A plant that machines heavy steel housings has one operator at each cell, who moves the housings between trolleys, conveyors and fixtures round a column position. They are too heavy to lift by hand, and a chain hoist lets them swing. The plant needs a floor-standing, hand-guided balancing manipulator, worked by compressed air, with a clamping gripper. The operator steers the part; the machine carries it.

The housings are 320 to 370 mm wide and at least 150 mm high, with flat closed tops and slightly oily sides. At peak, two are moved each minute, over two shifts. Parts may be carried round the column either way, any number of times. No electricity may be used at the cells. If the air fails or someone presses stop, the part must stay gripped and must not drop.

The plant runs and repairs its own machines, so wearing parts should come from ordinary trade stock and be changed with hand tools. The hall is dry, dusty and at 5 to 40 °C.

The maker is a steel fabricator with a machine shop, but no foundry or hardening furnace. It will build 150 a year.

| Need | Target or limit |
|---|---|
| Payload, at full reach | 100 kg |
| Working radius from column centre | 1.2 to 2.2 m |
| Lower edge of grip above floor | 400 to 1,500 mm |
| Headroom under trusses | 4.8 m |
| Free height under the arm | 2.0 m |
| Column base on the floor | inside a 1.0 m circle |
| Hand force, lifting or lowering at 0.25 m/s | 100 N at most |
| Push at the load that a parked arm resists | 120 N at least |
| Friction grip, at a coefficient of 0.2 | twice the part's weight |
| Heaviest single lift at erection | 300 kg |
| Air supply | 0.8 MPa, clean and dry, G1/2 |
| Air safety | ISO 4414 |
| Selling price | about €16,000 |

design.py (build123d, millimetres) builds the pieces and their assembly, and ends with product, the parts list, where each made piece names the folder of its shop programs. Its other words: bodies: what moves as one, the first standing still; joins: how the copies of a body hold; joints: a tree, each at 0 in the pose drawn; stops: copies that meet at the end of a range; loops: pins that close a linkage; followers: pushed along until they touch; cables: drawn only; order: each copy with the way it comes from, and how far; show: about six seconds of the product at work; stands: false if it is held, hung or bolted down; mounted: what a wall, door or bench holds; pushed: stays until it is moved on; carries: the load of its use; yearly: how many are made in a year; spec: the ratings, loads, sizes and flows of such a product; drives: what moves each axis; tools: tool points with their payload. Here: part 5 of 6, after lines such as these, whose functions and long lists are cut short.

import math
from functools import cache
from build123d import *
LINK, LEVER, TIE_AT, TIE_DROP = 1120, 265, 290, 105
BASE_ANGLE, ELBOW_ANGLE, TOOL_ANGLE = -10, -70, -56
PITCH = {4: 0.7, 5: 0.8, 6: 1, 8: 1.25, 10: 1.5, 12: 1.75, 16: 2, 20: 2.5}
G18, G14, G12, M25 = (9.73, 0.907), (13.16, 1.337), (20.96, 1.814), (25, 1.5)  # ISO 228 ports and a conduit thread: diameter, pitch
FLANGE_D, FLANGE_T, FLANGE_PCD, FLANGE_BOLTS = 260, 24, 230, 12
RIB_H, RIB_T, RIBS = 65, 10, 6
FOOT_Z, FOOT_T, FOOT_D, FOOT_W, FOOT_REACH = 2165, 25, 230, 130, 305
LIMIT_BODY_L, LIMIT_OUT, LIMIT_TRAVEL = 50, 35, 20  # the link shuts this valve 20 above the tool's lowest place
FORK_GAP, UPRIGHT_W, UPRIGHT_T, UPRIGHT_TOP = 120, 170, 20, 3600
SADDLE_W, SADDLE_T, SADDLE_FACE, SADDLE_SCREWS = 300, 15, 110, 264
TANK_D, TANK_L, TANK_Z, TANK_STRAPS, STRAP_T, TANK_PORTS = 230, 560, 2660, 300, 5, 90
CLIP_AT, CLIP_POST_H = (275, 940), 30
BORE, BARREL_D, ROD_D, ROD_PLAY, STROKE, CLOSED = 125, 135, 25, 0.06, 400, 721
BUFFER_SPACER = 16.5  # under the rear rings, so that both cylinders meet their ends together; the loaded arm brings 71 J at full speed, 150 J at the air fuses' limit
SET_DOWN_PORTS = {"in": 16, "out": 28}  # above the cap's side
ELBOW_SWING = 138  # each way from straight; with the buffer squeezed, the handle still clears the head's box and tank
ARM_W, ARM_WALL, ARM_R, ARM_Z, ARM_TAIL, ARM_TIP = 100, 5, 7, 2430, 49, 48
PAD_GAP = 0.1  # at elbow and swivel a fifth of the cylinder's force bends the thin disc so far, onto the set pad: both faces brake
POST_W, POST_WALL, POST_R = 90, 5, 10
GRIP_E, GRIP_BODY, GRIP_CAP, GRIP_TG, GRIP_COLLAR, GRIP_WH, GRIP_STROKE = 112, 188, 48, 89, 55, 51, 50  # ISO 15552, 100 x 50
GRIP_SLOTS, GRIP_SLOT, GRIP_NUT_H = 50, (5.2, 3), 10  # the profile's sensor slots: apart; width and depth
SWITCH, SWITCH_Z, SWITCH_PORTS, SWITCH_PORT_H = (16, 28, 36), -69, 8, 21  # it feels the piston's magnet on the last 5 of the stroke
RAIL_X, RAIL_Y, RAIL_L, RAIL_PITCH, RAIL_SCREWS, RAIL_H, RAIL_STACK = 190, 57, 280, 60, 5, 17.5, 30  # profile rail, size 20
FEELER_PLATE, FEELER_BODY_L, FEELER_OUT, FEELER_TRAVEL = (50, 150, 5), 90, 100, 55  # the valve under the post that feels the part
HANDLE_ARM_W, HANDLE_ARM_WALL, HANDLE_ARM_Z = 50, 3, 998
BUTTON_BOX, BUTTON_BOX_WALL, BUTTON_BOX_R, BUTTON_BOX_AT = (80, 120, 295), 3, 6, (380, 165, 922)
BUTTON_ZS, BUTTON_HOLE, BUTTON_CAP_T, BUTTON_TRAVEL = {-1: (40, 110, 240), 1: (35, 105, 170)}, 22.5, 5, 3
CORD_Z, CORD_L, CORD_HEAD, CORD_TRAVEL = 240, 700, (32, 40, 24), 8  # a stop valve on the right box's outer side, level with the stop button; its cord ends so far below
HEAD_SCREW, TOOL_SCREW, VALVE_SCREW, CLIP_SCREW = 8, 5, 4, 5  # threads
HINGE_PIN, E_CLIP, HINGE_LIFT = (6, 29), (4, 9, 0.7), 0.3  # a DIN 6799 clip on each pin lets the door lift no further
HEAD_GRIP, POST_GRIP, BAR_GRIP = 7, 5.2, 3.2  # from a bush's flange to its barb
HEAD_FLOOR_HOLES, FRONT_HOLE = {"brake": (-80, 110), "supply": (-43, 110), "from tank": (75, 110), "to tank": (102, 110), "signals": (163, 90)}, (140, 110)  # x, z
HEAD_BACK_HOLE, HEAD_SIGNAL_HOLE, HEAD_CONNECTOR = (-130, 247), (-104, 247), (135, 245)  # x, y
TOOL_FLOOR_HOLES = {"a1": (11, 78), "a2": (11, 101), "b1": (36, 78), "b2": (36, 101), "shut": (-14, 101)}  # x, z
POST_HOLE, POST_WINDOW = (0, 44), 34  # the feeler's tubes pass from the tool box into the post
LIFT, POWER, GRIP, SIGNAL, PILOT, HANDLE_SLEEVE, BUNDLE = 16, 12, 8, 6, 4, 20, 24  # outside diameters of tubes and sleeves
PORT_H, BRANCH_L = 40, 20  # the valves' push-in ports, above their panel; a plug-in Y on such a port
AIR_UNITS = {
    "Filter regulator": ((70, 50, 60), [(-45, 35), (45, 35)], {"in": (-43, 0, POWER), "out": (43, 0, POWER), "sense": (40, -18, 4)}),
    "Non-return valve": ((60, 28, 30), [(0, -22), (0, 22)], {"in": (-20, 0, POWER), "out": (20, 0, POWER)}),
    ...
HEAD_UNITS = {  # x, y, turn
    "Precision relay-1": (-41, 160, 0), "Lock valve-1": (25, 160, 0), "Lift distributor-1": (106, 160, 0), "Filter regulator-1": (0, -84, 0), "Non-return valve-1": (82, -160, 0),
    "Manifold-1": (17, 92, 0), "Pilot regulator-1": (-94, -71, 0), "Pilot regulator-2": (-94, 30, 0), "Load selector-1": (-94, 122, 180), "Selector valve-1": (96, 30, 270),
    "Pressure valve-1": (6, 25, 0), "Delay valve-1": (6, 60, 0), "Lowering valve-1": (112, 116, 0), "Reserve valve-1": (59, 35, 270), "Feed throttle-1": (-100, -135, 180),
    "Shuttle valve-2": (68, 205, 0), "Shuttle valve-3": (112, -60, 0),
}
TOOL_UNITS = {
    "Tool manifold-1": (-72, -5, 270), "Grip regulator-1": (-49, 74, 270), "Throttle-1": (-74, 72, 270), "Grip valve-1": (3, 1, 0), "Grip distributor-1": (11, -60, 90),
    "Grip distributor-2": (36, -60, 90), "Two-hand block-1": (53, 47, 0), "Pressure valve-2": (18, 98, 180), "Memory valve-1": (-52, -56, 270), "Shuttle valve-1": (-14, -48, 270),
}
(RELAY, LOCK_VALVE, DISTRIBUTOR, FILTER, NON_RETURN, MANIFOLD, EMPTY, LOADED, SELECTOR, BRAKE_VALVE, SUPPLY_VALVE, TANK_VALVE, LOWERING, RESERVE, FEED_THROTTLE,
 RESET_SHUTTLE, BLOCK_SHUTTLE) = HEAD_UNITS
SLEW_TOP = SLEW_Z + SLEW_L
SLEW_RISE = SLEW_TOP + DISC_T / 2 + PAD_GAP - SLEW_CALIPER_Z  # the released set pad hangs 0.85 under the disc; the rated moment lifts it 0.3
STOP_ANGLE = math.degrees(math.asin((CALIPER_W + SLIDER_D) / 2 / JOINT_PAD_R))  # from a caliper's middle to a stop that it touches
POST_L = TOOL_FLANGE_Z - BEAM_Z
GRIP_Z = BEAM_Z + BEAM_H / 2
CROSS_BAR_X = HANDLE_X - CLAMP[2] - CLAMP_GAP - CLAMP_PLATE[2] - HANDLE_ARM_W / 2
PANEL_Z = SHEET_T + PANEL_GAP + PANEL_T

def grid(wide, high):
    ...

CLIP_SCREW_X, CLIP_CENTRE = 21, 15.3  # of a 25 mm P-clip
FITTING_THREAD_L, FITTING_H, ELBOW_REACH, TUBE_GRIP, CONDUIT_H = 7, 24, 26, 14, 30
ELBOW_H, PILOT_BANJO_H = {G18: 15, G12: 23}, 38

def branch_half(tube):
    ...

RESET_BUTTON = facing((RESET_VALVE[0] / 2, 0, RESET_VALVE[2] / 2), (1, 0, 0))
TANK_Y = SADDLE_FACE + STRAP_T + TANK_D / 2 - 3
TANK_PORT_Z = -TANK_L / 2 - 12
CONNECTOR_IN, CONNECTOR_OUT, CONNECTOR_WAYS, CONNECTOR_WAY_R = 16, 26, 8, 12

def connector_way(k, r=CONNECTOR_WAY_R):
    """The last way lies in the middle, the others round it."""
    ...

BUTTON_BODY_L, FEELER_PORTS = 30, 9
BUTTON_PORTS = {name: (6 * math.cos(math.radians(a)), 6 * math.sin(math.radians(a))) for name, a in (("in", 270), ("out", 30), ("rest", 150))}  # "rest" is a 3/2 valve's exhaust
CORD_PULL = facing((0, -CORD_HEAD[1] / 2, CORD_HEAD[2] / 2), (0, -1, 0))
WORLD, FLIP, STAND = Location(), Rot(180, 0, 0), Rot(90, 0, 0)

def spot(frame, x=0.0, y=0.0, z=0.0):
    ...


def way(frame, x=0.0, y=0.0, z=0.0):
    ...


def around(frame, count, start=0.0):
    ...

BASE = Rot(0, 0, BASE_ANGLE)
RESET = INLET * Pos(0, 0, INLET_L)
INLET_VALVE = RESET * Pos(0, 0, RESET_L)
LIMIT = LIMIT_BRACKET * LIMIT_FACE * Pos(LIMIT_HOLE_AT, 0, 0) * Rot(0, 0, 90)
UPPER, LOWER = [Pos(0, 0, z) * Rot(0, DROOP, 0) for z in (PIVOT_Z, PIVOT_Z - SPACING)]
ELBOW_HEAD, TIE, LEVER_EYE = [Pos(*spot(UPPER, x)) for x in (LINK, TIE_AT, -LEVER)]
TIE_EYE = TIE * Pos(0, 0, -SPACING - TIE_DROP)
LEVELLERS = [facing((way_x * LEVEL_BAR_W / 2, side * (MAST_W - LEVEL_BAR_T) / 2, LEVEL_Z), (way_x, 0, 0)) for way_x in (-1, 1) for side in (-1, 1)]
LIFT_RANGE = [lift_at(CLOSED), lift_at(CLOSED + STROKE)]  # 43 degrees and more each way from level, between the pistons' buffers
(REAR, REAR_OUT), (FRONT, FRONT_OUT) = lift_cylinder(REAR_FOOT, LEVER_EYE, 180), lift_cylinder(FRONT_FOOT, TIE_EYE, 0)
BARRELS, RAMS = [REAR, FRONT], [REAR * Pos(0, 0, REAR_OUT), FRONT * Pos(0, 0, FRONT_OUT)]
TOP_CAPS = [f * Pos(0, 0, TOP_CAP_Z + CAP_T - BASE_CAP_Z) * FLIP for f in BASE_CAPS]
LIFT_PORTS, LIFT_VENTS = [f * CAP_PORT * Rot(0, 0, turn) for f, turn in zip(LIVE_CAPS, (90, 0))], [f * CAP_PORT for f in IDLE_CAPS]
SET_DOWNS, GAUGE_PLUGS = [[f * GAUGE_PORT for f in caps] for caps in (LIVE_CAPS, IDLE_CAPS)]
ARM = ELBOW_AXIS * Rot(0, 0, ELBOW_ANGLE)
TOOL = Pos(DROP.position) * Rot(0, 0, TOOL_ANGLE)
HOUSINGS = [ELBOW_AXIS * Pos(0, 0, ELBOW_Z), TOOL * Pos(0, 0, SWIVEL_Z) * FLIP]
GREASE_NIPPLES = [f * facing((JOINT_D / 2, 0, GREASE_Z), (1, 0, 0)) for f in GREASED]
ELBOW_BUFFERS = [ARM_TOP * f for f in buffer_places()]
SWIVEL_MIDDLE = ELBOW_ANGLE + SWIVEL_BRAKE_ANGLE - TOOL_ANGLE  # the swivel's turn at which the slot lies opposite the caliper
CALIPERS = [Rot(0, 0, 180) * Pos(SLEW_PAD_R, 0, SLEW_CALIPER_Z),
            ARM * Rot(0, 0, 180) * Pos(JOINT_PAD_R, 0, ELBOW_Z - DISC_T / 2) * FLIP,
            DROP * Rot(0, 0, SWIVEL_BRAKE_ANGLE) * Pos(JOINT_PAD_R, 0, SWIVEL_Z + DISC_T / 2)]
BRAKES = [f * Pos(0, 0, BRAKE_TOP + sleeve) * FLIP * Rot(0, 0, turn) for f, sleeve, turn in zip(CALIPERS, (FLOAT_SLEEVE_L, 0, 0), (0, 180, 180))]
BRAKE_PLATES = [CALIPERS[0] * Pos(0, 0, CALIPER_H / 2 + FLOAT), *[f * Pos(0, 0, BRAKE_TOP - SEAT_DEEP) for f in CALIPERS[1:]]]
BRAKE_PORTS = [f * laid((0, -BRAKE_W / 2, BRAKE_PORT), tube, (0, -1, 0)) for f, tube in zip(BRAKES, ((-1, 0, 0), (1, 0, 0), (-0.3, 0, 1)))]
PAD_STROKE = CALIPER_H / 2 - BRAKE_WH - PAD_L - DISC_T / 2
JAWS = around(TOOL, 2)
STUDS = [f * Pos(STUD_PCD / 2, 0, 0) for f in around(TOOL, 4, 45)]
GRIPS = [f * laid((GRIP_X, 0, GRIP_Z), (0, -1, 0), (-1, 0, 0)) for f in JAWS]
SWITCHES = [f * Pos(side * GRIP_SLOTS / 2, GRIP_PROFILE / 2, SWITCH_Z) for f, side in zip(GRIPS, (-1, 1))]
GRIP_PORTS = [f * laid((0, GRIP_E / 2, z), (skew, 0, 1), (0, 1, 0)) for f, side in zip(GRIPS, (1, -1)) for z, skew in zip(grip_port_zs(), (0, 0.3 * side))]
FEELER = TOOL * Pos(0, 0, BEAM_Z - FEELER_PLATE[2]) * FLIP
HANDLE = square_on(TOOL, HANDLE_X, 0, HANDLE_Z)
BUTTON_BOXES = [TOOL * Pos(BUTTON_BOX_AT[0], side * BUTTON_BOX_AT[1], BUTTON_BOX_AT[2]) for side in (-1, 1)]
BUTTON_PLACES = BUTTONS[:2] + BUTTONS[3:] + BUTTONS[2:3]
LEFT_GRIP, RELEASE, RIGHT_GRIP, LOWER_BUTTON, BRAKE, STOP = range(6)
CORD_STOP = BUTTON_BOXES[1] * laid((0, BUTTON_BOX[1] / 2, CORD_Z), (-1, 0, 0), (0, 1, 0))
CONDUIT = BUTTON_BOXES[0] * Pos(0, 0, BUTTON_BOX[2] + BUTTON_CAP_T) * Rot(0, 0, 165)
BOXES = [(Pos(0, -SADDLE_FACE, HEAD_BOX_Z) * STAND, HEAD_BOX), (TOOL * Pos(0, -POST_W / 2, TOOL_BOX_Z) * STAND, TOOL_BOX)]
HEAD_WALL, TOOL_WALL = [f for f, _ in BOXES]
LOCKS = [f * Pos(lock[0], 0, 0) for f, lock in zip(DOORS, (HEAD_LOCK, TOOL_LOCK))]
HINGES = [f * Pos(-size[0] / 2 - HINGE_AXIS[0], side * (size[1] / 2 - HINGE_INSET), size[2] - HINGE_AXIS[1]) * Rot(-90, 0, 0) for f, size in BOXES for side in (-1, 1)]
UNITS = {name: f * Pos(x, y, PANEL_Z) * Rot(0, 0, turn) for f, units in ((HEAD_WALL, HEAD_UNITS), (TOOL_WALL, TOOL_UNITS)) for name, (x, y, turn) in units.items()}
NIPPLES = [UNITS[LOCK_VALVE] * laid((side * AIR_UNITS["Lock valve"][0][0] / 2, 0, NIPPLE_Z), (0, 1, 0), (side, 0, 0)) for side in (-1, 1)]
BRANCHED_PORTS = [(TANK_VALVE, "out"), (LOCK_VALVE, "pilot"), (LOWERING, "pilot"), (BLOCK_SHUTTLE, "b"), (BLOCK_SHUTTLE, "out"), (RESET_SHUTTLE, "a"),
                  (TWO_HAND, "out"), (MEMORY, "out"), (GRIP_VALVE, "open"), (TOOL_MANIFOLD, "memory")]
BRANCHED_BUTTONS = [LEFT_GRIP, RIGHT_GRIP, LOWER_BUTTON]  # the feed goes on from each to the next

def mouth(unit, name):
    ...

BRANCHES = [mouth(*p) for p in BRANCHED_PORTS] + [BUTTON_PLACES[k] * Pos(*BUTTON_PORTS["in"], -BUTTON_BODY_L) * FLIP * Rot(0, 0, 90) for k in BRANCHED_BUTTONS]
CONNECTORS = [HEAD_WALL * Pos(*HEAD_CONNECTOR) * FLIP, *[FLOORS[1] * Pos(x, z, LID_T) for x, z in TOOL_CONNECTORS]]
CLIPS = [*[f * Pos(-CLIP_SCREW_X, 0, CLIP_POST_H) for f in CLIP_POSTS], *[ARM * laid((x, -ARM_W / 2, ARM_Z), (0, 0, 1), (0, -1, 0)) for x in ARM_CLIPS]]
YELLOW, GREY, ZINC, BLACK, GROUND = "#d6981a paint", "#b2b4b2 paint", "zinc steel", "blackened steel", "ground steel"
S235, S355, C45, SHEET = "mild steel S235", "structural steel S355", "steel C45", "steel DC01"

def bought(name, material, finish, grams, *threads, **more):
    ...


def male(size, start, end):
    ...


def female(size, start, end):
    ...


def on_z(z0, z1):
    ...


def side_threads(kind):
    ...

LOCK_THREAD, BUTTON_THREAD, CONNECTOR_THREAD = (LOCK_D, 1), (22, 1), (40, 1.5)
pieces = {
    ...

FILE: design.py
    **{kind: bought(name, "aluminium", finish, grams, *side_threads(kind)) for kind, name, finish, grams in (
        ("Filter regulator", "filter regulator G1/2 with gauge, 0.3 micron, 10 bar", "light grey paint", 750),
        ("Non-return valve", "non-return air valve, 12 mm tube, 10 bar", "anodised aluminium", 130),
        ("Manifold", "air manifold, seven ports, 10 bar", "anodised aluminium", 290),
        ("Feed throttle", "in-line air throttle with a lock nut, 10 mm tube, 10 bar", "anodised aluminium", 110),
        ("Load selector", "double air-piloted 3/2 selector valve, detented, reset dominant, with a one-way throttle on its outlet, 10 bar", "light grey paint", 160),
        ("Pilot regulator", "precision air regulator G1/4 with gauge, 0.1 to 8 bar", "light grey paint", 330),
        ("Selector valve", "air-piloted 3/2 selector valve, spring return, 10 bar", "light grey paint", 130),
        ("Precision relay", "air-piloted precision regulator G1/2 with gauge, 0.1 to 7 bar", "light grey paint", 710),
        ("Lock valve", "air-piloted 2/2 poppet valve G1/2, normally shut, 10 bar", "anodised aluminium", 200),
        ("Lift distributor", "air distributor block G1/2, three outlets, 10 bar", "anodised aluminium", 240),
        ("Pressure valve", "pressure sequence valve 3/2, normally shut, set from 1 to 8 bar", "light grey paint", 80),
        ("Delay valve", "pressure sequence valve 3/2, normally shut, set from 1 to 8 bar, with a one-way throttle on its outlet", "light grey paint", 95),
        ("Lowering valve", "air-piloted 2/2 valve, normally shut, with an exhaust throttle, 10 bar", "light grey paint", 85),
        ("Reserve valve", "non-return air valve, 6 mm tube, 10 bar", "anodised aluminium", 40),
        ("Tool manifold", "air manifold, four ports, 10 bar", "anodised aluminium", 60),
        ("Grip regulator", "miniature air regulator with gauge, 0.5 to 7 bar", "light grey paint", 150),
        ("Throttle", "in-line air throttle, 6 mm tube, 10 bar", "anodised aluminium", 40),
        ("Grip valve", "air-piloted 5/3 valve, spring centred, exhaust centre, 10 bar", "light grey paint", 180),
        ("Grip distributor", "air distributor block, three outlets, 10 bar", "anodised aluminium", 85),
        ("Two-hand block", "pneumatic two-hand control block, 10 bar", "blue plastic", 170),
        ("Memory valve", "double air-piloted 3/2 valve, 10 bar", "light grey paint", 75),
        ("Shuttle valve", "air shuttle valve, 4 mm tube, 10 bar", "anodised aluminium", 45))},
    "Tube connector": bought("eight-way bulkhead connector M40 x 1.5 for 4 and 6 mm tubes, with a grip for the sleeve", "aluminium", "black paint", 95, male(CONNECTOR_THREAD, *on_z(0, -CONNECTOR_IN))),
    "Connector nut": bought("hex lock nut M40x1.5, 46 across flats, 5 high", "brass", "nickel", 24, female(CONNECTOR_THREAD, *on_z(0, 5))),
    "Floor grommet": bought("open rubber grommet, bore 14, groove 18 x 2", "rubber", "black rubber", 2),
    "Front grommet": bought("open rubber grommet, bore 19, groove 25 x 2", "rubber", "black rubber", 3),
    "Back grommet": bought("open rubber grommet, bore 19, groove 25 x 1.5", "rubber", "black rubber", 3),
    "Signal grommet": bought("open rubber grommet, bore 14, groove 18 x 1.5", "rubber", "black rubber", 2),
    **{f"{name} bush": bought(f"snap-in cable bush, bore 20, for a 24 hole in walls to {grip}", "PA6", "black plastic", 2) for name, grip in (("Head", HEAD_GRIP), ("Post", POST_GRIP), ("Bar", BAR_GRIP))},
    "Clip post": bought("tapped weld stud 14 x 30, M5", S235, YELLOW, 33, female((CLIP_SCREW, PITCH[CLIP_SCREW]), *on_z(CLIP_POST_H, CLIP_POST_H - 14))),
    "Hose clip": bought("P-clip 25 mm, band 15 wide, coated steel, M5", "zinc steel", "black paint", 15),
}


# ================================================================ Bodies and joins

def nos(name, first, last=None):
    """Copies by number: nos("Pin", 4) is the first four, nos("Pin", 3, 4) the third and fourth."""
    first, last = (1, first) if last is None else (first, last)
    return [f"{name}-{k}" for k in range(first, last + 1)]


def one(*names, k=1):
    return [f"{name}-{k}" for name in names]


def share(name, each, k):
    """The k-th set of so many copies."""
    return nos(name, each * (k - 1) + 1, each * k)


def pin_ends(*pins):
    return [copy for k in pins for name in ("Pin cap", "Pin screw") for copy in share(name, 2, k)]


BRAKE_PADS, PAD_LOCK_SCREWS = ["Long brake pad-1", *nos("Brake pad", 2)], ["Pad lock screw-1", "Pad lock grub screw-1", "Pad lock screw-2"]


def caliper(k):
    return one("Caliper body", "Brake cylinder", "Set pad", "Pad lock slug", "Pad lock nut", "Brake fitting", k=k) + [PAD_LOCK_SCREWS[k - 1]] + share("Caliper screw", 4, k)


def barrel(k):
    return (one("Barrel", "Cylinder base", "Cylinder head", "Rod wiper", "Rod seal", "Rod bush", "Blocking valve", "Burst valve", "Lift fitting", "Set-down valve", "Gauge plug", "Silencer", "Cap ring", k=k)
            + one("Cap ring", k=k + 2) + share("Cylinder lug", 2, k) + share("Foot bush", 2, k) + share("Tie rod", 4, k) + share("Tie rod nut", 4, k))


def ram(k):
    return one("Piston rod", "Piston", "Piston seal", "Stub ring", "Wear band", "Piston nut", "Rod nut", "Rod end", k=k) + share("Piston buffer", 2, k)


def jaw(k):
    return (one("Jaw slide", "Jaw plate", "Jaw pad", "Push lug", "Grip rod", "Rod coupler", k=k) + share("Grip nut", 2, k) + share("Jaw gusset", 2, k) + share("Lug gusset", 2, k)
            + share("Carriage", 4, k) + share("Carriage screw", 16, k))


def joint_housing(k):
    return one("Joint housing", "Joint seal", "Grease nipple", k=k) + share("Joint cup", 2, k) + share("Disc screw", 6, k)


def clips(first, last):
    return nos("Hose clip", first, last) + nos("Clip screw", first, last)


BUTTON_JOINTS = ["left grip button", "release button", "right grip button", "lower button", "brake button", "stop button"]
BUTTON_HEADS = nos("Button", 3) + one("Lower button", "Latching button", "Stop button")
BUTTON_VALVES = nos("Button valve", 3) + one("Lower button valve", "Latching valve", "Stop valve")
HEAD_VALVE_SCREWS, TOOL_VALVE_SCREWS = nos("Valve screw", 2 * len(HEAD_UNITS)), nos("Valve screw", 2 * len(HEAD_UNITS) + 1, 2 * len(UNITS))
HEAD_BRANCHES, TOOL_BRANCHES, BUTTON_BRANCHES = nos("Pilot branch", 6) + one("Brake branch"), nos("Pilot branch", 7, 10), nos("Pilot branch", 11, 13)
HEAD_GROMMETS, TOOL_GROMMETS = nos("Floor grommet", 5) + one("Front grommet"), nos("Floor grommet", 6, 10)

bodies = {
    "column": one("Base plate", "Column tube", "Slew housing"),
    "head": one("Head tube", "Head foot", "Head deck", "Deck cover", "Slew spindle", "Slew tab washer", "Slew nut", "Union rotor", "Slew brake plate", "Head box shell", "Head box roof", "Head box floor",
                "Head panel", "Tube connector", "Connector nut", "Back grommet", "Signal grommet", "Head bush", "Air tank", "Relief valve", "Tank gauge", "Drain cock", "Limit bracket", "Limit valve")
    + ["Air fitting-2", "Button nut-8", *HEAD_UNITS] + nos("Slew cone", 2) + nos("Spindle screw", 8) + nos("Deck screw", 3) + nos("Upright", 2) + nos("Fork stay", 3) + nos("Stay screw", 6)
    + nos("Level bar", 2) + nos("Level block", 4) + nos("Block screw", 8) + nos("Level screw", 4) + nos("Level nut", 4) + nos("Foot lug", 2) + nos("Rear bracket", 2) + nos("Saddle", 4)
    + nos("Pivot cone", 4) + nos("Pivot shield", 4) + nos("Pivot shim", 4) + nos("Cone spacer", 2) + nos("Mast pin", 2)
    + nos("Small pin", 2) + pin_ends(1, 2, 3, 4) + nos("Head spacer", 4) + nos("Head box screw", 4) + nos("Hinge pin", 2) + nos("Hinge clip", 2) + HEAD_VALVE_SCREWS + HEAD_GROMMETS + nos("Tank screw", 4)
    + HEAD_BRANCHES + nos("Nipple", 2),
    "slew caliper": caliper(1) + nos("Caliper sleeve", 4),
    "limit plunger": one("Limit plunger"),
    "upper link": one("Upper link tube", "Pivot boss", "Tie boss", "Rod end ball") + ["Pivot boss-3", "Small pin-3"] + nos("Lever cheek", 2) + share("Pivot cup", 2, 1) + share("Pivot cup", 2, 3)
    + nos("Tie bush", 2) + nos("Lever eye spacer", 2) + pin_ends(7) + nos("Clip post", 2) + clips(1, 2),
    "lower link": ["Lower link tube-1", "Pivot boss-2", "Pivot boss-4", "Tie boss-2"] + share("Pivot cup", 2, 2) + share("Pivot cup", 2, 4) + nos("Tie bush", 3, 4),
    "tie": nos("Tie plate", 2) + nos("Small pin", 4, 6) + pin_ends(8, 9, 10) + nos("Tie eye spacer", 2) + ["Rod end ball-2"],
    "rear barrel": barrel(1), "rear ram": ram(1) + nos("Buffer spacer", 2), "front barrel": barrel(2), "front ram": ram(2),
    "elbow head": nos("Elbow plate", 2) + nos("Elbow web", 4) + joint_housing(1) + one("Elbow disc", "Elbow cap") + nos("Elbow pin", 2) + pin_ends(5, 6) + nos("Pivot cone", 5, 8)
    + nos("Pivot shield", 5, 8) + nos("Pivot shim", 5, 8) + nos("Cone spacer", 3, 4),
    "outer arm": one("Arm tube", "Arm sleeve", "Arm keel", "Drop tube", "Elbow spindle", "Swivel spindle", "Elbow brake plate", "Swivel brake plate", "Stop block") + nos("Elbow buffer", 2)
    + nos("Arm cap", 2) + nos("Joint cone", 4) + nos("Joint tab washer", 2) + nos("Joint nut", 2) + caliper(2) + caliper(3) + clips(3, 4),
    "gripper": one("Tool post", "Post collar", "Swivel flange", "Swivel hub", "Tool flange", "Handle arm", "Cross bar", "Clamp plate", "Handle bar", "Left button box", "Right button box", "Left box top",
                   "Right box top", "Conduit elbow", "Tool box shell", "Tool box roof", "Tool box floor", "Tool panel", "Swivel disc", "Feeler plate", "Feeler valve")
    + joint_housing(2) + nos("Tool stud", 4) + nos("Stud nut", 12) + nos("Beam channel", 2) + nos("Beam end", 2) + nos("Grip cylinder", 2) + nos("Grip screw", 8) + nos("Grip fitting", 2) + nos("Rail", 4)
    + nos("Rail screw", 4 * RAIL_SCREWS) + nos("Handle clamp", 4) + nos("Clamp screw", 4) + nos("Handle bow", 2) + nos("Box plug", 2) + BUTTON_VALVES + nos("Button nut", 7) + list(TOOL_UNITS)
    + nos("Tool spacer", 4) + nos("Tool box screw", 4) + nos("Hinge pin", 3, 4) + nos("Hinge clip", 3, 4) + TOOL_VALVE_SCREWS + nos("Tube connector", 2, 3) + nos("Connector nut", 2, 3) + TOOL_GROMMETS
    + nos("Bar bush", 2) + one("Post bush") + nos("Feeler screw", 2) + nos("Rest pad", 2) + nos("Button cover", 2) + nos("Button cover screw", 8) + nos("Grip check valve", 2) + nos("Jaw switch", 2)
    + TOOL_BRANCHES + BUTTON_BRANCHES + ["Cord valve-1", "Button nut-9"],
    "swivel stop": nos("Stop slider", 2) + one("Slider screw", "Slider nut"),
    "feeler": one("Feeler"),
    "stop cord": one("Stop cord"),
    "near jaw": jaw(1), "far jaw": jaw(2),
    **{f"{name} pad": [f"Brake rod-{k}", BRAKE_PADS[k - 1]] for k, name in enumerate(("slew", "elbow", "swivel"), 1)},
    "head door": one("Head box door", "Head lock", "Lock nut") + nos("Hinge sleeve", 2), "head cam": one("Head lock plug", "Lock tongue", "Tongue screw"),
    "tool door": one("Tool box door", "Tool lock") + ["Lock nut-2"] + nos("Hinge sleeve", 3, 4), "tool cam": one("Tool lock plug") + one("Lock tongue", "Tongue screw", k=2),
    "inlet handle": ["Inlet valve handle-1"], "reset button": one("Reset button"),
    **{name: [head] for name, head in zip(BUTTON_JOINTS, BUTTON_HEADS)},
}


def joined(how, hubs, others):
    return [[a, b, how] for a in ([hubs] if isinstance(hubs, str) else hubs) for b in others]


# The welds are MAG fillets; those of the boxes and the handle are TIG.
joins = [
    *joined("weld", "Column tube-1", one("Base plate", "Column flange", "Inlet socket")), *joined("weld", one("Column tube", "Base plate"), nos("Base gusset", 4)),
    *joined("weld", one("Column tube", "Column flange"), nos("Flange rib", RIBS)),
    *joined("weld", "Slew housing-1", one("Housing flange")), *joined("weld", one("Slew housing", "Housing flange"), nos("Housing gusset", RIBS)),
    *joined("press", "Slew housing-1", nos("Slew cup", 2)), ["Slew cover-1", "Slew seal-1", "press"],
    *joined("weld", "Head tube-1", one("Head foot", "Head deck") + nos("Rear bracket", 2) + nos("Saddle", 4)), ["Head foot-1", "Slew brake plate-1", "weld"],
    *joined("weld", one("Head foot", "Head tube"), nos("Foot lug", 2)), *joined("weld", "Head deck-1", nos("Upright", 2)),
    *joined("weld", "Upright-1", ["Level block-1", "Level block-3"]), *joined("weld", "Upright-2", ["Level block-2", "Level block-4"]),
    *joined("weld", "Upper link tube-1", ["Pivot boss-1", "Pivot boss-3", "Tie boss-1"] + nos("Lever cheek", 2) + nos("Clip post", 2)), *joined("weld", "Pivot boss-1", nos("Lever cheek", 2)),
    *joined("weld", "Lower link tube-1", ["Pivot boss-2", "Pivot boss-4", "Tie boss-2"]),
    *[j for k in (1, 2, 3, 4) for j in joined("press", f"Pivot boss-{k}", share("Pivot cup", 2, k))],
    *[j for k in (1, 2) for j in (
        *joined("press", f"Tie boss-{k}", share("Tie bush", 2, k)), *joined("weld", f"Cylinder base-{k}", share("Cylinder lug", 2, k)),
        *joined("press", f"Cylinder head-{k}", one("Rod bush", "Rod wiper", k=k)), *joined("press", f"Joint housing-{k}", share("Joint cup", 2, k) + one("Joint seal", k=k)),
        *joined("weld", f"Beam channel-{k}", one("Tool post") + nos("Beam end", 2)), *joined("weld", f"Jaw slide-{k}", one("Jaw plate", "Push lug", k=k)),
        *joined("weld", one("Jaw slide", "Jaw plate", k=k), share("Jaw gusset", 2, k)), [f"Jaw plate-{k}", f"Jaw pad-{k}", "glue"],
        *joined("weld", one("Jaw slide", "Push lug", k=k), share("Lug gusset", 2, k)), [f"Grip cylinder-{k}", f"Jaw switch-{k}", "clamp"],
        *joined("glue", f"Buffer spacer-{k}", ["Piston-1", f"Piston buffer-{k}"]))],
    *joined("glue", "Piston-2", nos("Piston buffer", 3, 4)),
    *[[f"Piston-{k}", f"Piston seal-{k}", "snap"] for k in (1, 2)],  # stretched over the piston into its groove
    *[[f"Cylinder lug-{k}", f"Foot bush-{k}", "press"] for k in (1, 2, 3, 4)],
    *joined("weld", nos("Elbow plate", 2) + one("Joint housing"), nos("Elbow web", 4)), ["Joint housing-1", "Elbow cap-1", "press"],
    *joined("weld", "Arm tube-1", one("Arm sleeve", "Arm keel", "Drop tube", "Stop block") + nos("Arm cap", 2)), ["Arm cap-1", "Elbow brake plate-1", "weld"],
    *joined("weld", "Drop tube-1", one("Arm keel", "Swivel spindle", "Swivel brake plate")),
    ["Elbow spindle-1", "Arm sleeve-1", "press"],
    ["Joint housing-2", "Swivel flange-1", "weld"], ["Tool flange-1", "Post collar-1", "weld"], *joined("weld", "Tool post-1", one("Tool flange", "Handle arm")),
    *joined("weld", "Cross bar-1", one("Handle arm", "Clamp plate", "Left button box", "Right button box")),
    ["Left button box-1", "Left box top-1", "weld"], ["Right button box-1", "Right box top-1", "weld"],
    ["Left button box-1", "Box plug-1", "press"], ["Right button box-1", "Box plug-2", "press"],  # their oversize ribs grip, drawn as a plain wall
    ["Handle bow-1", "Handle bow-2", "weld"], *joined("weld", "Handle bar-1", nos("Handle bow", 2)), *joined("clamp", "Handle bar-1", nos("Handle clamp", 3, 4)),
    *[j for k, box in enumerate(("Head", "Tool"), 1) for j in (
        *joined("weld", f"{box} box shell-1", one(f"{box} box roof", f"{box} box floor") + share("Hinge pin", 2, k) + nos(f"{box} spacer", 4)), *joined("weld", f"{box} box door-1", share("Hinge sleeve", 2, k)))],
    *[[f"Hinge pin-{k}", f"Hinge clip-{k}", "snap"] for k in (1, 2, 3, 4)],
    *joined("snap", "Head box floor-1", HEAD_GROMMETS), *joined("snap", "Tool box floor-1", TOOL_GROMMETS), *joined("snap", "Head box shell-1", one("Back grommet", "Signal grommet")),
    *[[valve, branch, "press"] for valve, branch in zip([unit for unit, _ in BRANCHED_PORTS] + [BUTTON_VALVES[k] for k in BRANCHED_BUTTONS], nos("Pilot branch", len(BRANCHES)))],
    [BRAKE_VALVE, "Brake branch-1", "press"],  # each port's collet and seal grip the stem, drawn as a plain bore
    *[[wall, bush, "snap"] for wall, bush in zip(one("Head tube", "Tool post", "Left button box", "Right button box"), one("Head bush", "Post bush") + nos("Bar bush", 2))],
]


# ================================================================ Motion

def hinge(name, on, moves, frame, axis, **more):
    return {"name": name, "type": "hinge", "on": on, "moves": moves, "at": spot(frame), "axis": axis, **more}


def slide(name, on, moves, frame, axis, travel, **more):
    return {**hinge(name, on, moves, frame, axis, range=travel, **more), "type": "slide"}


X, Y, Z = [1, 0, 0], [0, 1, 0], [0, 0, 1]
RAISE = [0, -1, 0]
DOOR_SWING = 205

# The operator guides slew, elbow and swivel by hand; their air brakes, drawn released, park them.
joints = [
    hinge("slew", "column", "head", Pos(0, 0, SLEW_TOP), Z, holds_by="hand"),
    # No friction or catch holds the lift: it floats on the regulated air in both cylinders, which the blocking valves in their ports trap
    hinge("lift", "head", "upper link", UPPER, RAISE, range=LIFT_RANGE, holds_by=one("Barrel", "Piston")),
    hinge("lower link pivot", "head", "lower link", LOWER, RAISE),
    hinge("elbow pivot", "upper link", "elbow head", ELBOW_HEAD, RAISE),
    hinge("tie pivot", "upper link", "tie", TIE, RAISE),
    hinge("rear foot", "head", "rear barrel", REAR, RAISE),

    slide("rear stroke", "rear barrel", "rear ram", TOP_CAPS[0], way(REAR, z=1), [BUFFER_SPACER - REAR_OUT, STROKE - BUFFER_SPACER - REAR_OUT]),
    hinge("front foot", "head", "front barrel", FRONT, RAISE),
    slide("front stroke", "front barrel", "front ram", TOP_CAPS[1], way(FRONT, z=1), [-FRONT_OUT, STROKE - FRONT_OUT]),
    hinge("elbow", "elbow head", "outer arm", HOUSINGS[0], Z, range=[-ELBOW_SWING - ELBOW_ANGLE, ELBOW_SWING - ELBOW_ANGLE], holds_by="hand"),
    hinge("swivel", "outer arm", "gripper", HOUSINGS[1], Z, range=[SWIVEL_MIDDLE - 180, SWIVEL_MIDDLE + 180], holds_by="hand"),  # one full turn, which the hose outside allows
    hinge("swivel stop", "gripper", "swivel stop", HOUSINGS[1], Z, range=[-STOP_ANGLE, STOP_ANGLE], holds_by="load"),  # no pivot: the caliper pushes it along the disc's arc slot
    slide("feeler", "gripper", "feeler", FEELER, way(FEELER, z=-1), [0, FEELER_TRAVEL], holds_by="load"),
    *[slide(name, "gripper", name, f, way(f, z=1), [0, GRIP_STROKE]) for name, f in zip(("near jaw", "far jaw"), GRIPS)],
    slide("limit", "head", "limit plunger", LIMIT, way(LIMIT, z=-1), [0, LIMIT_TRAVEL], holds_by="load"),
    # The slew caliper rests on its plate by its weight; when the brake is set, it rises until the set pad bears
    slide("slew float", "head", "slew caliper", BRAKE_PLATES[0], Z, [0, SLEW_RISE], holds_by="load"),
    # The return spring in each brake cylinder holds its pad off the disc
    slide("slew brake", "slew caliper", "slew pad", BRAKES[0], way(BRAKES[0], z=1), [0, PAD_STROKE + PAD_GAP], after={"slew float": SLEW_RISE}, holds_by=one("Brake rod", "Brake cylinder")),
    # The elbow's pad is pushed up by the air, and its weight helps the spring to bring it back
    slide("elbow brake", "outer arm", "elbow pad", BRAKES[1], way(BRAKES[1], z=1), [0, PAD_STROKE], holds_by="load"),
    slide("swivel brake", "outer arm", "swivel pad", BRAKES[2], way(BRAKES[2], z=1), [0, PAD_STROKE], holds_by=one("Brake rod", "Brake cylinder", k=3)),
    *[j for name, on, pins, lock, cam in (("head", "head", HINGES[0], LOCKS[0], "Head lock"), ("tool", "gripper", HINGES[2], LOCKS[1], "Tool lock")) for j in (
        hinge(f"{name} door", on, f"{name} door", pins, [0, 0, -1], range=[0, DOOR_SWING], after={f"{name} lock": 90}, holds_by="hand"),
        hinge(f"{name} lock", f"{name} door", f"{name} cam", lock, way(lock, z=1), range=[0, 90], holds_by=one(f"{cam} plug", cam)))],
    hinge("inlet valve", "column", "inlet handle", INLET_VALVE * Pos(0, 18, 14), way(INLET_VALVE, y=1), range=[0, 90], holds_by=one("Inlet valve handle", "Inlet valve")),
    slide("reset button", "column", "reset button", RESET * RESET_BUTTON, way(RESET * RESET_BUTTON, z=-1), [0, BUTTON_TRAVEL], holds_by="hand"),
    slide("stop cord", "gripper", "stop cord", CORD_STOP * CORD_PULL, way(CORD_STOP * CORD_PULL, z=1), [0, CORD_TRAVEL], holds_by=one("Stop cord", "Cord valve")),
    *[slide(name, "gripper", name, f, way(f, z=-1), [0, BUTTON_TRAVEL], holds_by="hand" if head in BUTTON_HEADS[:BRAKE] else [head, valve])
      for name, f, head, valve in zip(BUTTON_JOINTS, BUTTON_PLACES, BUTTON_HEADS, BUTTON_VALVES)],
]

loops = [
    {"between": ["lower link", "elbow head"], "at": spot(LOWER, LINK), "axis": Y},
    {"between": ["lower link", "tie"], "at": spot(LOWER, TIE_AT), "axis": Y},
    {"between": ["rear ram", "upper link"], "at": spot(LEVER_EYE), "axis": Y},
    {"between": ["front ram", "tie"], "at": spot(TIE_EYE), "axis": Y},
]

SUPPLY_BAR, TANK_BAR, WORKING_BAR, GRIP_BAR, PAYLOAD_KG = 8, 7.5, 6.5, 6.5, 100  # the relay needs 1 bar more than it gives
PISTON_AREA, ROD_AREA, GRIP_AREA = [math.pi * d ** 2 / 4 for d in (BORE, ROD_D, 100)]

drives = [
    # Both cylinders lift together, at one pressure: the rear one pulls the lever, the front one pushes the tie.
    *[{"joint": f"{name} stroke", "by": one("Barrel", "Piston", k=k), "rated": round(area * WORKING_BAR / 10), "peak": round(area * 0.7), "speed": 120, "brake": True}
      for k, (name, area) in enumerate((("rear", PISTON_AREA - ROD_AREA), ("front", PISTON_AREA)), 1)],
    *[{"joint": name, "by": one("Grip cylinder", "Grip rod", k=k), "rated": round(GRIP_AREA * GRIP_BAR / 10), "peak": round(GRIP_AREA * 0.7), "speed": 60, "brake": True}
      for k, name in enumerate(("near jaw", "far jaw"), 1)],
    *[{"joint": f"{name} brake", "by": one("Brake cylinder", "Brake rod", k=k), "rated": 2950, "peak": 3700, "speed": 20} for k, name in enumerate(("slew", "elbow", "swivel"), 1)],
]


# ================================================================ Order of assembly
# Bearings are packed with grease. Pipe threads get sealant; every other thread without a lock nut or tab washer gets medium thread locker.
# The spindle's screws are class 10.9 at 280 N m: the joint opens at 22 kN m, three times the rated moment. The column flange's are 8.8 at 78 N m.
# Each cone spacer is measured, ground and tried with its cups in place. A short dummy pin keeps each link's cones, spacer and shields in line;
# the shims go in after the link.

def put(copies, direction=None, travel=0, **more):
    copies = [copies] if isinstance(copies, str) else copies
    return {"put": copies, **({"from": list(direction), "travel": travel} if direction else {}), **more}


def group(name, *steps):
    return {"group": name, "steps": list(steps)}


def back(direction):
    return [-v for v in direction]


def both_sides(name, k, travel, frame=WORLD):
    """The k-th pair of copies: the first from the near side, the second from the far side."""
    return [put(copy, way(frame, y=side), travel) for copy, side in zip(share(name, 2, k), (-1, 1))]


def pinned(pin, k):
    return [put(pin, back(Y), 320), *both_sides("Pin cap", k, 60), *both_sides("Pin screw", k, 70)]


def shimmed(pin, k, side):
    return [put(share("Pivot shim", 2, k), side, 150), *pinned(pin, k if k < 3 else k + 2)]


def moves(frame, *steps):
    return [[a - b for a, b in zip(spot(frame, *s), spot(frame))] for s in steps]


UPWARD, DOWNWARD = Z, back(Z)


def fit_caliper(k):
    """The slew caliper comes together round its plate; the others go on whole."""
    f, top = CALIPERS[k - 1], way(CALIPERS[k - 1], z=1)
    body = [put(f"Caliper body-{k}"), put(f"Set pad-{k}", top, 80), put(f"Pad lock slug-{k}", way(f, 1), 50), put(f"@pad lock {k}", way(f, 1), 30)]
    cylinder, slide_on = put(f"@brake cylinder {k}", top, 60), put(f"@caliper {k}", way(f, 1), 200)
    return [
        group(f"brake cylinder {k}", put(one("Brake cylinder", "Brake rod", k=k)), put(BRAKE_PADS[k - 1], back(top), 40), put(f"Brake fitting-{k}", way(BRAKE_PORTS[k - 1], z=1), 40)),
        group(f"pad lock {k}", put(PAD_LOCK_SCREWS[k - 1]), put(f"Pad lock nut-{k}", way(f, -1), 30)),
        *([group("caliper 1", *body), slide_on, put(nos("Caliper sleeve", 4), top, 30), cylinder] if k == 1 else [group(f"caliper {k}", *body, cylinder), slide_on]),
        put(share("Caliper screw", 4, k), top, 125)]


def build_cylinder(k):
    f = BARRELS[k - 1]
    out, rings = way(f, z=1), [nos("Buffer spacer", 2)] * (k == 1) + [share("Piston buffer", 2, k)]
    return [
        group(f"piston {k}", put(f"Piston-{k}"), put(f"Stub ring-{k}", out, 30), *[put(c, side, 30) for pair in rings for c, side in zip(pair, (back(out), out))],
              put(f"Piston seal-{k}", in_place="opened"), put(f"Wear band-{k}", in_place="opened")),
        group(f"ram {k}", put(f"Piston rod-{k}"), put(f"@piston {k}", back(out), 80), put(f"Piston nut-{k}", back(out), 50)),
        group(f"gland {k}", put(f"Cylinder head-{k}"), put(f"Rod seal-{k}", back(out), 60), put(f"Rod bush-{k}", back(out), 60), put(f"Rod wiper-{k}", out, 20),
              put(f"Cap ring-{k + 2}", in_place="opened")),
        group(f"cylinder {k}", put(f"Cylinder base-{k}"), put(share("Cylinder lug", 2, k), back(out), 50), *both_sides("Foot bush", k, 60, f), put(f"Cap ring-{k}", in_place="opened"),
              put(share("Tie rod", 4, k), out, 60), put(f"Barrel-{k}", out, 600), put(f"@ram {k}", out, 600), put(f"@gland {k}", out, 560), put(share("Tie rod nut", 4, k), out, 60),
              put(f"Rod nut-{k}", out, 80), put(one("Rod end", "Rod end ball", k=k), out, 80), put(f"Silencer-{k}", way(LIFT_VENTS[k - 1], z=1), 40),
              *[put(c, way(LIFT_PORTS[k - 1], z=1), 40) for c in one("Blocking valve", "Burst valve", "Lift fitting", k=k)],
              put(f"Set-down valve-{k}", way(SET_DOWNS[k - 1], z=1), 40), put(f"Gauge plug-{k}", way(GAUGE_PLUGS[k - 1], z=1), 40)),
        put(f"@cylinder {k}", way(f, 3, 0, 1), 700), *pinned(f"Small pin-{k}", k + 2)]


def build_link(name, tube, frame, k, extras=()):
    return group(name, put(tube), put(f"Pivot boss-{k}", way(frame, -1), 100), put(f"Pivot boss-{k + 2}", way(frame, 1), 100), put(f"Tie boss-{k}", back(Y), 130), *extras,
                 *both_sides("Tie bush", k, 60), *both_sides("Pivot cup", k, 60), *both_sides("Pivot cup", k + 2, 60), put([f"Cone spacer-{k}", f"Cone spacer-{k + 2}"], back(Y), 120),
                 *[s for part in ("Pivot cone", "Pivot shield") for end in (k, k + 2) for s in both_sides(part, end, 60)])


def stock_housing(k):
    """Cups, the cone behind the seal, the seal, the disc and the grease nipple."""
    inward = way(HOUSINGS[k - 1], z=1)
    return [put(f"Joint cup-{2 * k}", inward, 120), *[put(c, back(inward), 80) for c in (f"Joint cup-{2 * k - 1}", f"Joint cone-{2 * k - 1}", f"Joint seal-{k}")],
            put("Elbow disc-1" if k == 1 else "@swivel disc", back(inward), 60), put(share("Disc screw", 6, k), back(inward), 40), put(f"Grease nipple-{k}", way(GREASE_NIPPLES[k - 1], z=1), 30)]


def close_housing(k):
    return [put(c, way(HOUSINGS[k - 1], z=1), 90) for c in (f"Joint cone-{2 * k}", f"Joint tab washer-{k}", f"Joint nut-{k}")]


def build_jaw(k):
    f = JAWS[k - 1]
    return [
        group(f"jaw {k}", put(f"Jaw slide-{k}"), put(f"Jaw plate-{k}", DOWNWARD, 60), put(share("Jaw gusset", 2, k), DOWNWARD, 160), put(f"Push lug-{k}", UPWARD, 60),
              put(share("Lug gusset", 2, k), UPWARD, 120), put(f"Jaw pad-{k}", way(f, -1), 40)),
        group(f"grip cylinder {k}", put(one("Grip cylinder", "Grip rod", k=k)), *[put(c, way(f, -1), 50) for c in (f"Grip nut-{2 * k - 1}", f"Rod coupler-{k}", f"Grip nut-{2 * k}")]),
        put(share("Rail", 2, k), DOWNWARD, 60), put(share("Rail screw", 2 * RAIL_SCREWS, k), DOWNWARD, 60), put(share("Carriage", 4, k), way(f, 1), 260),
        put(f"@jaw {k}", DOWNWARD, 200), put(share("Carriage screw", 16, k), DOWNWARD, 180),
        put(f"@grip cylinder {k}", way(f, 1), 200),
        *[put(c, path=moves(GRIPS[k - 1], (0, 0, 30), (-x / 4, 0, 0), (0, 200, 0))) for c, (x, _) in zip(share("Grip screw", 4, k), grid(GRIP_TG, GRIP_TG))],
        put(one("Grip fitting", "Grip check valve", "Jaw switch", k=k), UPWARD, 30)]


def fit_box(k, name, units, grommets, connectors, screws, branches):
    wall, size = BOXES[k - 1]
    out, hinge_side = way(wall, z=1), way(wall, -1)
    return [
        group(f"{name} case", put(f"{name} box shell-1"), put(f"{name} box roof-1", UPWARD, 30), put(f"{name} box floor-1", DOWNWARD, 30), put(share("Hinge pin", 2, k), hinge_side, 30),
              put(nos(f"{name} spacer", 4), out, 200), put(grommets, DOWNWARD, 20), *connectors),
        group(f"{name} door", put(f"{name} box door-1"), put(share("Hinge sleeve", 2, k), hinge_side, 30), put(one(f"{name} lock", f"{name} lock plug"), out, 40),
              *[put(c, back(out), 40) for c in one("Lock nut", "Lock tongue", "Tongue screw", k=k)]),
        group(f"{name} valves", put(f"{name} panel-1"), *[put(some, out, 100) for some in (*units, screws, branches)]),
        put(f"@{name} case", out, 300), put(f"@{name} valves", path=moves(wall, (0, 0, 10), (0, 8, 0), (0, 0, 190))), put(nos(f"{name} box screw", 4), out, 220),
        put(f"@{name} door", path=moves(wall, (0, HINGE_PIN[1] + 3, 0), (-25, 0, 0), (0, 0, 100))), put(share("Hinge clip", 2, k), hinge_side, 20)]


order = [
    put("Base plate-1"), put("Column tube-1", UPWARD, 100), *[put(c, way(f, 1), 420) for c, f in zip(nos("Base gusset", 4), around(BASE, 4))], put("Column flange-1", UPWARD, 60),
    *[put(c, way(f, 1), 80) for c, f in zip(nos("Flange rib", RIBS), around(BASE, RIBS))], put("Inlet socket-1", Y, 60),
    put(nos("Jack screw", 4), UPWARD, 60), put(one("Reset valve", "Reset button"), Y, 60), put(one("Inlet valve", "Inlet valve handle"), Y, 60), put("Air fitting-1", path=[[0, -60, 0], [0, 0, 220]]),

    group("slew seal", put("Slew cover-1"), put("Slew seal-1", DOWNWARD, 30)),
    group("slew housing", put("Slew housing-1"), put("Housing flange-1", DOWNWARD, 60), put(nos("Housing gusset", RIBS), UPWARD, 220), put("Slew cup-1", DOWNWARD, 60),
          *[put(c, UPWARD, 60) for c in ("Slew cup-2", "Slew cone-2", "Slew disc-1", "@slew seal")], put(nos("Cover screw", 6), UPWARD, 50)),
    group("slew spindle", put("Slew spindle-1"), put("Air fitting-2", UPWARD, 30)),
    group("union", put(one("Union rotor", "Union body")), put("Union bar-1", DOWNWARD, 40), put(nos("Union screw", 2), DOWNWARD, 40)),
    group("slew joint", put("@slew spindle"), put("@slew housing", DOWNWARD, 320), *[put(c, DOWNWARD, 70) for c in one("Slew cone", "Slew tab washer", "Slew nut")], put("@union", DOWNWARD, 50),
          put(nos("Union spacer", 2), way(BASE, y=1), 150), put(nos("Union bar screw", 2), DOWNWARD, 110)),
    put("@slew joint", UPWARD, 140),
    *[put(c, path=moves(f, (0, 0, -70), (100, 0, 0))) for c, f in zip(nos("Flange screw", FLANGE_BOLTS), around(BASE, FLANGE_BOLTS, 180 / FLANGE_BOLTS))],
    group("head", put("Head foot-1"), put("Head tube-1", UPWARD, 60), put("Head deck-1", UPWARD, 60), put(nos("Upright", 2), UPWARD, 60), put(nos("Foot lug", 2), X, 240),
          put(["Level block-1", "Level block-3"] + nos("Saddle", 2), back(Y), 120), put(["Level block-2", "Level block-4"] + nos("Saddle", 3, 4), Y, 120),
          put(nos("Block screw", 8)[::2], back(Y), 60), put(nos("Block screw", 8)[1::2], Y, 60),
          put(nos("Rear bracket", 2), back(X), 120), put("Slew brake plate-1", DOWNWARD, 30), put("Head bush-1", back(Y), 30)),
    put("@head", UPWARD, 60), put(nos("Spindle screw", 8), UPWARD, UPRIGHT_TOP - FOOT_Z + 50), put("Deck cover-1", X, 240),
    put(nos("Fork stay", 1) + ["Fork stay-3"], back(X), 200), put("Fork stay-2", X, 200), *[s for k in (1, 2, 3) for s in both_sides("Stay screw", k, 60)], *fit_caliper(1),
    group("limit valve", put("Limit bracket-1"), put(one("Limit valve", "Limit plunger"), way(LIMIT, z=1), 70), put("Button nut-8", way(LIMIT, z=-1), 60)),
    put("@limit valve", X, 150), put(nos("Deck screw", 3), UPWARD, 40),

    *build_cylinder(1), *build_cylinder(2),
    build_link("lower link", "Lower link tube-1", LOWER, 2), put("@lower link", path=moves(LOWER, (0, 0, 10), (500, 0, 0))),
    build_link("upper link", "Upper link tube-1", UPPER, 1, [*both_sides("Lever cheek", 1, 40), put(nos("Clip post", 2), way(UPPER, z=1), 40)]), put("@upper link", way(UPPER, 1), 700),
    *both_sides("Level bar", 1, 50), *shimmed("Mast pin-1", 1, back(X)), *shimmed("Mast pin-2", 2, back(X)),
    *[s for k, f in enumerate(LEVELLERS, 1) for s in (group(f"leveller {k}", put(f"Level screw-{k}"), put(f"Level nut-{k}", way(f, z=-1), 70)), put(f"@leveller {k}", way(f, z=1), 80))],
    put(nos("Lever eye spacer", 2), UPWARD, 120), *pinned("Small pin-3", 7),
    *both_sides("Tie eye spacer", 1, 120), *both_sides("Tie plate", 1, 120), *[s for k in (4, 5, 6) for s in pinned(f"Small pin-{k}", k + 4)],

    group("elbow head", put("Joint housing-1"), put(["Elbow web-1", "Elbow web-3"], X, 60), put(["Elbow web-2", "Elbow web-4"], back(X), 60), *both_sides("Elbow plate", 1, 40), *stock_housing(1)),
    put("@elbow head", X, 200), *shimmed("Elbow pin-1", 3, UPWARD), *shimmed("Elbow pin-2", 4, back(X)),
    group("outer arm", put("Arm tube-1"), put("Arm sleeve-1", UPWARD, 130), put("Arm cap-1", way(ARM, -1), 30), put("Arm cap-2", way(ARM, 1), 30), put("Elbow brake plate-1", way(ARM, -1), 30),
          put("Drop tube-1", DOWNWARD, 30), put("Arm keel-1", way(ARM, y=1), 80), put("Swivel spindle-1", DOWNWARD, 40), put("Swivel brake plate-1", way(CALIPERS[2], 1), 60),
          put("Stop block-1", UPWARD, 30), *[put(c, way(f, z=1), 30) for c, f in zip(nos("Elbow buffer", 2), ELBOW_BUFFERS)], put("Elbow spindle-1", DOWNWARD, 320)),
    put("@outer arm", DOWNWARD, 220), *close_housing(1), put("Elbow cap-1", UPWARD, 40), *fit_caliper(2),

    group("swivel disc", put("Swivel disc-1"), put("Stop slider-1", UPWARD, 20), put("Stop slider-2", DOWNWARD, 20), put("Slider screw-1", UPWARD, 70), put("Slider nut-1", DOWNWARD, 30)),
    group("swivel housing", put("Joint housing-2"), put("Swivel flange-1", DOWNWARD, 40), *stock_housing(2)),
    put("@swivel housing", DOWNWARD, 220), *close_housing(2), *fit_caliper(3),
    group("handle", put("Handle bar-1"), put("Handle bow-1", way(HANDLE, 1), 40), put("Handle bow-2", way(HANDLE, -1), 40)),
    group("feeler", put("Feeler plate-1"), put(one("Feeler valve", "Feeler"), DOWNWARD, 110), put("Button nut-7", UPWARD, 100)),
    group("gripper", put("Tool post-1"), put("Tool flange-1", UPWARD, 30), put("Post collar-1", DOWNWARD, POST_L + 20), *[put(c, way(f, y=1), 60) for c, f in zip(nos("Beam channel", 2), JAWS)],
          *[put(c, way(f, 1), 30) for c, f in zip(nos("Beam end", 2), JAWS)], *[put(c, way(TOOL, 1), 80) for c in one("Handle arm", "Cross bar", "Clamp plate")],
          put("Left button box-1", way(TOOL, y=-1), 60), put("Right button box-1", way(TOOL, y=1), 60), put(one("Left box top", "Right box top"), UPWARD, 30),
          *build_jaw(1), *build_jaw(2), put("@feeler", DOWNWARD, 290), put(nos("Rest pad", 2), DOWNWARD, 80), put(nos("Feeler screw", 2), DOWNWARD, 80), put("Conduit elbow-1", UPWARD, 40),
          put("Post bush-1", way(TOOL_WALL, z=1), 30),
          *[put(f"Bar bush-{k}", path=moves(TOOL, (0, side * 45, 0), (-90, 0, 0))) for k, side in ((1, -1), (2, 1))],
          *[put([valve, head], way(TOOL, 1), 70) for valve, head in zip(BUTTON_VALVES, BUTTON_HEADS)],
          put(one("Cord valve", "Stop cord"), way(TOOL, y=1), 70), put("Button nut-9", path=moves(TOOL, (0, -30, 0), (-110, 0, 0))),
          put(nos("Button nut", 6), way(TOOL, -1), 110), put(BUTTON_BRANCHES, way(TOOL, -1), 90), put(nos("Button cover", 2), way(TOOL, -1), 20), put(nos("Button cover screw", 8), way(TOOL, -1), 20),
          put(nos("Box plug", 2), DOWNWARD, 40),
          *[put(c, way(TOOL, 1), 80) for c in (nos("Handle clamp", 2), "@handle", nos("Handle clamp", 3, 4), nos("Clamp screw", 4))],
          put(nos("Tool stud", 4), UPWARD, 40), put(nos("Stud nut", 4) + one("Swivel hub"), UPWARD, 140)),
    put("@gripper", DOWNWARD, 120),
    *[put(f"Stud nut-{4 * layer + k}", path=moves(f, (0, 0, 50), (90, 0, 0))) for layer in (1, 2) for k, f in enumerate(STUDS, 1)],

    group("tank", put("Air tank-1"), put(one("Relief valve", "Tank gauge"), UPWARD, 40), put("Drain cock-1", DOWNWARD, 40)), put("@tank", Y, 200), put(nos("Tank screw", 4), Y, 260),
    group("lift valves", put(LOCK_VALVE), *[put(c, way(f, z=1), 40) for copies in (nos("Nipple", 2), (RELAY, DISTRIBUTOR)) for c, f in zip(copies, NIPPLES)]),
    *fit_box(1, "Head", ["@lift valves", list(HEAD_UNITS)[3:]], HEAD_GROMMETS,
             [put(one("Back grommet", "Signal grommet", "Tube connector"), Y, 40), put("Connector nut-1", path=moves(HEAD_WALL, (0, 0, 30), (-40, 0, 0), (0, 0, 200)))], HEAD_VALVE_SCREWS, HEAD_BRANCHES),
    *fit_box(2, "Tool", [list(TOOL_UNITS)], TOOL_GROMMETS,
             [put(nos("Tube connector", 2, 3), DOWNWARD, 40), put("Connector nut-2", path=moves(TOOL_WALL, (0, 30, 0), (0, 0, 120))),
              put("Connector nut-3", path=moves(TOOL_WALL, (0, 30, 0), (-40, 0, 0), (0, 0, 120)))], TOOL_VALVE_SCREWS, TOOL_BRANCHES),
    *[put(f"{name}-{k}", way(f, z=1), 60) for name in ("Hose clip", "Clip screw") for k, f in enumerate(CLIPS, 1)],
]


# ================================================================ Air

RED, SLEEVE, BEND = "red plastic", "black rubber", 3.2  # polyurethane tube; bend radius in diameters
SLEEVE_GRIP = 16


def on(body, frame, *points):
    return [(body, Vector(*spot(frame, *p))) for p in points]


def cable(d, finish, stations):
    return {"d": d, "finish": finish, "through": [[body, [round(v, 2) for v in p], [round(v, 4) for v in u.normalized()]] for body, p, u in stations]}


def tube(d, *corners):
    """A tube along straight legs, bent round each corner."""
    stations = [(*corners[0], corners[1][1] - corners[0][1])]
    for (_, a), (body, b), (_, c) in zip(corners, corners[1:], corners[2:]):
        u, v = (b - a).normalized(), (c - b).normalized()
        reach = BEND * d * math.tan(math.radians(u.get_angle(v)) / 2)
        stations += [(body, b - u * reach, u), (body, b + v * reach, v)]
    return cable(d, RED, [*stations, (*corners[-1], corners[-1][1] - corners[-2][1])])


def held(body, frame, point, direction):
    return body, Vector(*spot(frame, *point)), Vector(*way(frame, *direction))


def hanging(d, finish, *points):
    """A hose that curves freely from point to point; where it is held, it has a direction."""
    return cable(d, finish, [p if len(p) == 3 else (*p, (points[k + 1][1] - p[1]).normalized() + (p[1] - points[k - 1][1]).normalized()) for k, p in enumerate(points)])


def tube_of(unit, name, outlet=0):
    return AIR_UNITS[unit[:-2]][2][name][2]


def port(height, unit, name, outlet=0):
    """Out of a valve's port, or one outlet of the Y that stands in it, up to a height above the box's back."""
    y, top = outlet * branch_half(tube_of(unit, name)), BRANCH_L * abs(outlet)
    return on("head" if unit in HEAD_UNITS else "gripper", mouth(unit, name), (0, y, top - TUBE_GRIP + 1), (0, y, height - PANEL_Z - PORT_H))


def jumper(start, end, height):
    return tube(tube_of(*start), *port(height, *start), *port(height, *end)[::-1])


def socket(k, line, out):
    """Out of one way of a bulkhead connector, into its box."""
    x, y = connector_way(SOCKET_WAYS[k][line])
    return on("gripper" if k else "head", CONNECTORS[k], (x, y, 6), (x, y, -out))


def from_sleeve(k, line, out, end, height):
    return tube(tube_of(*end), *socket(k, line, out), *port(height, *end)[::-1])


def into_elbow(body, frame, high, away):
    return on(body, frame, (away, 0, high), (ELBOW_REACH - TUBE_GRIP + 1, 0, high))


def head(*points):
    return on("head", WORLD, *points)


def under(hole, z):
    """Below a grommet in the head box's floor."""
    return head((hole[0], -SADDLE_FACE - hole[1], z))


def tank_port(side, z):
    return head((side * TANK_PORTS / 2, TANK_Y, z), (side * TANK_PORTS / 2, TANK_Y, TANK_Z + TANK_PORT_Z + 10))


def in_clip(body, k, sense):
    return held(body, CLIPS[k], (0, 0, CLIP_CENTRE), (0, sense, 0))


def into_connector(k, depth):
    return held("gripper" if k else "head", CONNECTORS[k], (0, 0, CONNECTOR_OUT - depth), (0, 0, -1))


def turned(station):
    return station[0], station[1], -station[2]


def grip_tube(hole, start, k, bow, lane, *trough):
    x, z = TOOL_FLOOR_HOLES[hole]
    return tube(GRIP, *port(z, *start), *on("gripper", TOOL, (x, -POST_W / 2 - z, 1030), (*bow, 920), (lane[0], lane[1], GRIP_Z + 80), *[(*p, GRIP_Z + 80) for p in trough]),
                *into_elbow("gripper", GRIP_PORTS[k], ELBOW_H[G12], 60))


def button_port(k, name, bend_x, outlet=0):
    """From behind into a button's valve, or into one outlet of the Y that stands in it."""
    x, y = BUTTON_PORTS[name]
    x, end = x + outlet * branch_half(PILOT), -BUTTON_BODY_L - BRANCH_L * abs(outlet)
    return on("gripper", BUTTON_PLACES[k], (x, y, bend_x - BUTTON_BOX[0] / 2), (x, y, end + TUBE_GRIP - 1))


def cord_port(name, away):
    """From so far behind the corded stop valve into one of its ports."""
    return on("gripper", CORD_STOP, *[(*BUTTON_PORTS[name], z - BUTTON_BODY_L) for z in (-away, TUBE_GRIP - 1)])


def in_button_box(k, *points):
    return on("gripper", BUTTON_BOXES[k], *points)


def from_conduit(line, drop):
    """Out of the handle's sleeve, round the conduit elbow and down into the left button box."""
    x, y = connector_way(CONDUIT_WAYS[line], WAY_R)
    u, v, _ = spot(CONDUIT.inverse() * BUTTON_BOXES[0], x, y)
    return on("gripper", CONDUIT, (36, v, CONDUIT_H + 1 - u), (u, v, CONDUIT_H + 1 - u)) + in_button_box(0, (x, y, BUTTON_BOX[2] - drop))


def through_bar(line, start, end):
    """From the left button box through the cross bar into the right one."""
    dx, dz = connector_way(BAR_WAYS[line], WAY_R)
    return in_button_box(0, (BAR_X + dx, start, BAR_Z + dz)) + in_button_box(1, (BAR_X + dx, -end, BAR_Z + dz))


def in_tool_box(*points):
    return on("gripper", TOOL_WALL, *points)


def to_feeler(side, height):
    """From the tool box down inside the post."""
    x = side * FEELER_PORTS / 2
    return in_tool_box((x, POST_HOLE[1], height), (x, POST_HOLE[1], -POST_W / 2)) + on("gripper", FEELER, (x, 0, TUBE_GRIP - 1 - FEELER_BODY_L))


def to_front(lane):
    """Out of the head box's floor and along the head's foot, in one of three lanes."""
    x, z = HEAD_FLOOR_HOLES["signals"]
    return on("head", HEAD_WALL, (x + lane * LANE_PITCH, -230, z)) + under((x + lane * LANE_PITCH, z), FRONT_LANE_Z)


def to_front_set_down(lane, name, y):
    """From that lane behind the front cylinder's foot."""
    x = HEAD_FLOOR_HOLES["signals"][0] + lane * LANE_PITCH
    return head((x, y, FRONT_LANE_Z)) + on("front barrel", WORLD, (290 + SET_DOWN_PORTS[name], y, FRONT_LANE_Z)) + into_elbow("front barrel", SET_DOWNS[1], SET_DOWN_PORTS[name], y)


def to_rear(lane, height, y):
    """Out of the head box's back and past the head tube, in one of three lanes."""
    x, up = HEAD_SIGNAL_HOLE[0], HEAD_SIGNAL_HOLE[1] + lane * LANE_PITCH
    return on("head", HEAD_WALL, (x, up, height), (x, up, -SADDLE_FACE - y))


def to_rear_set_down(name, drop):
    """Behind the rear cylinder and up its far corner."""
    return on("rear barrel", SET_DOWNS[0], (80, drop, SET_DOWN_PORTS[name])) + into_elbow("rear barrel", SET_DOWNS[0], SET_DOWN_PORTS[name], 80)


def into_limit(side):
    """From behind through the fork."""
    return head((-120, -20 * side, 3086)) + on("head", LIMIT, *[(side * FEELER_PORTS / 2, 0, z - LIMIT_BODY_L) for z in (-18, TUBE_GRIP - 1)])


def into_switch(k, side, away):
    return on("gripper", SWITCHES[k], *[(side * SWITCH_PORTS / 2, SWITCH_PORT_H, SWITCH[2] / 2 + z) for z in (away, 1 - TUBE_GRIP)])


def to_switch(k, bow):
    """Out of the tool box's floor and along the beam's trough."""
    side, (x, z) = 1 - 2 * k, TOOL_FLOOR_HOLES["shut"]
    x += side * LANE_PITCH / 2
    return in_tool_box((x, -95, z)) + on("gripper", TOOL, (x, -POST_W / 2 - z, 1030), (*bow, 900), (side * 130, GRIP_SLOTS / 2 - SWITCH_PORTS / 2, 815)) + into_switch(k, side, 200)


LANE_PITCH, FRONT_LANE_Z = PILOT + 0.5, 2275
SOCKET_WAYS = [  # the lines at the long sleeve's two ends, and in the handle's sleeve
    {"tank": 7, "float": 0, "lower": 6, "landed": 4, "loaded": 2, "brake": 1, "brakes": 5, "shut": 3},
    {"tank": 2, "float": 6, "lower": 1, "landed": 4, "loaded": 5, "brake": 0, "shut": 7},
    {"tank": 6, "landed": 4, "left": 1, "right": 0, "open": 2, "float": 5, "lower": 3, "brake": 7}]
CONDUIT_WAYS = {"tank": 5, "landed": 4, "left": 3, "open": 7, "right": 6, "float": 0, "lower": 1, "brake": 2}
BAR_WAYS, WAY_R = {"right": 6, "float": 3, "lower": 1, "brake": 2, "run": 5}, 5
LANE = FRONT_HOLE[1]
BAR_X, BAR_Z = CROSS_BAR_X - BUTTON_BOX_AT[0], HANDLE_ARM_Z - BUTTON_BOX_AT[2]
ARM_SIDE = -ARM_W / 2 - CLIP_CENTRE
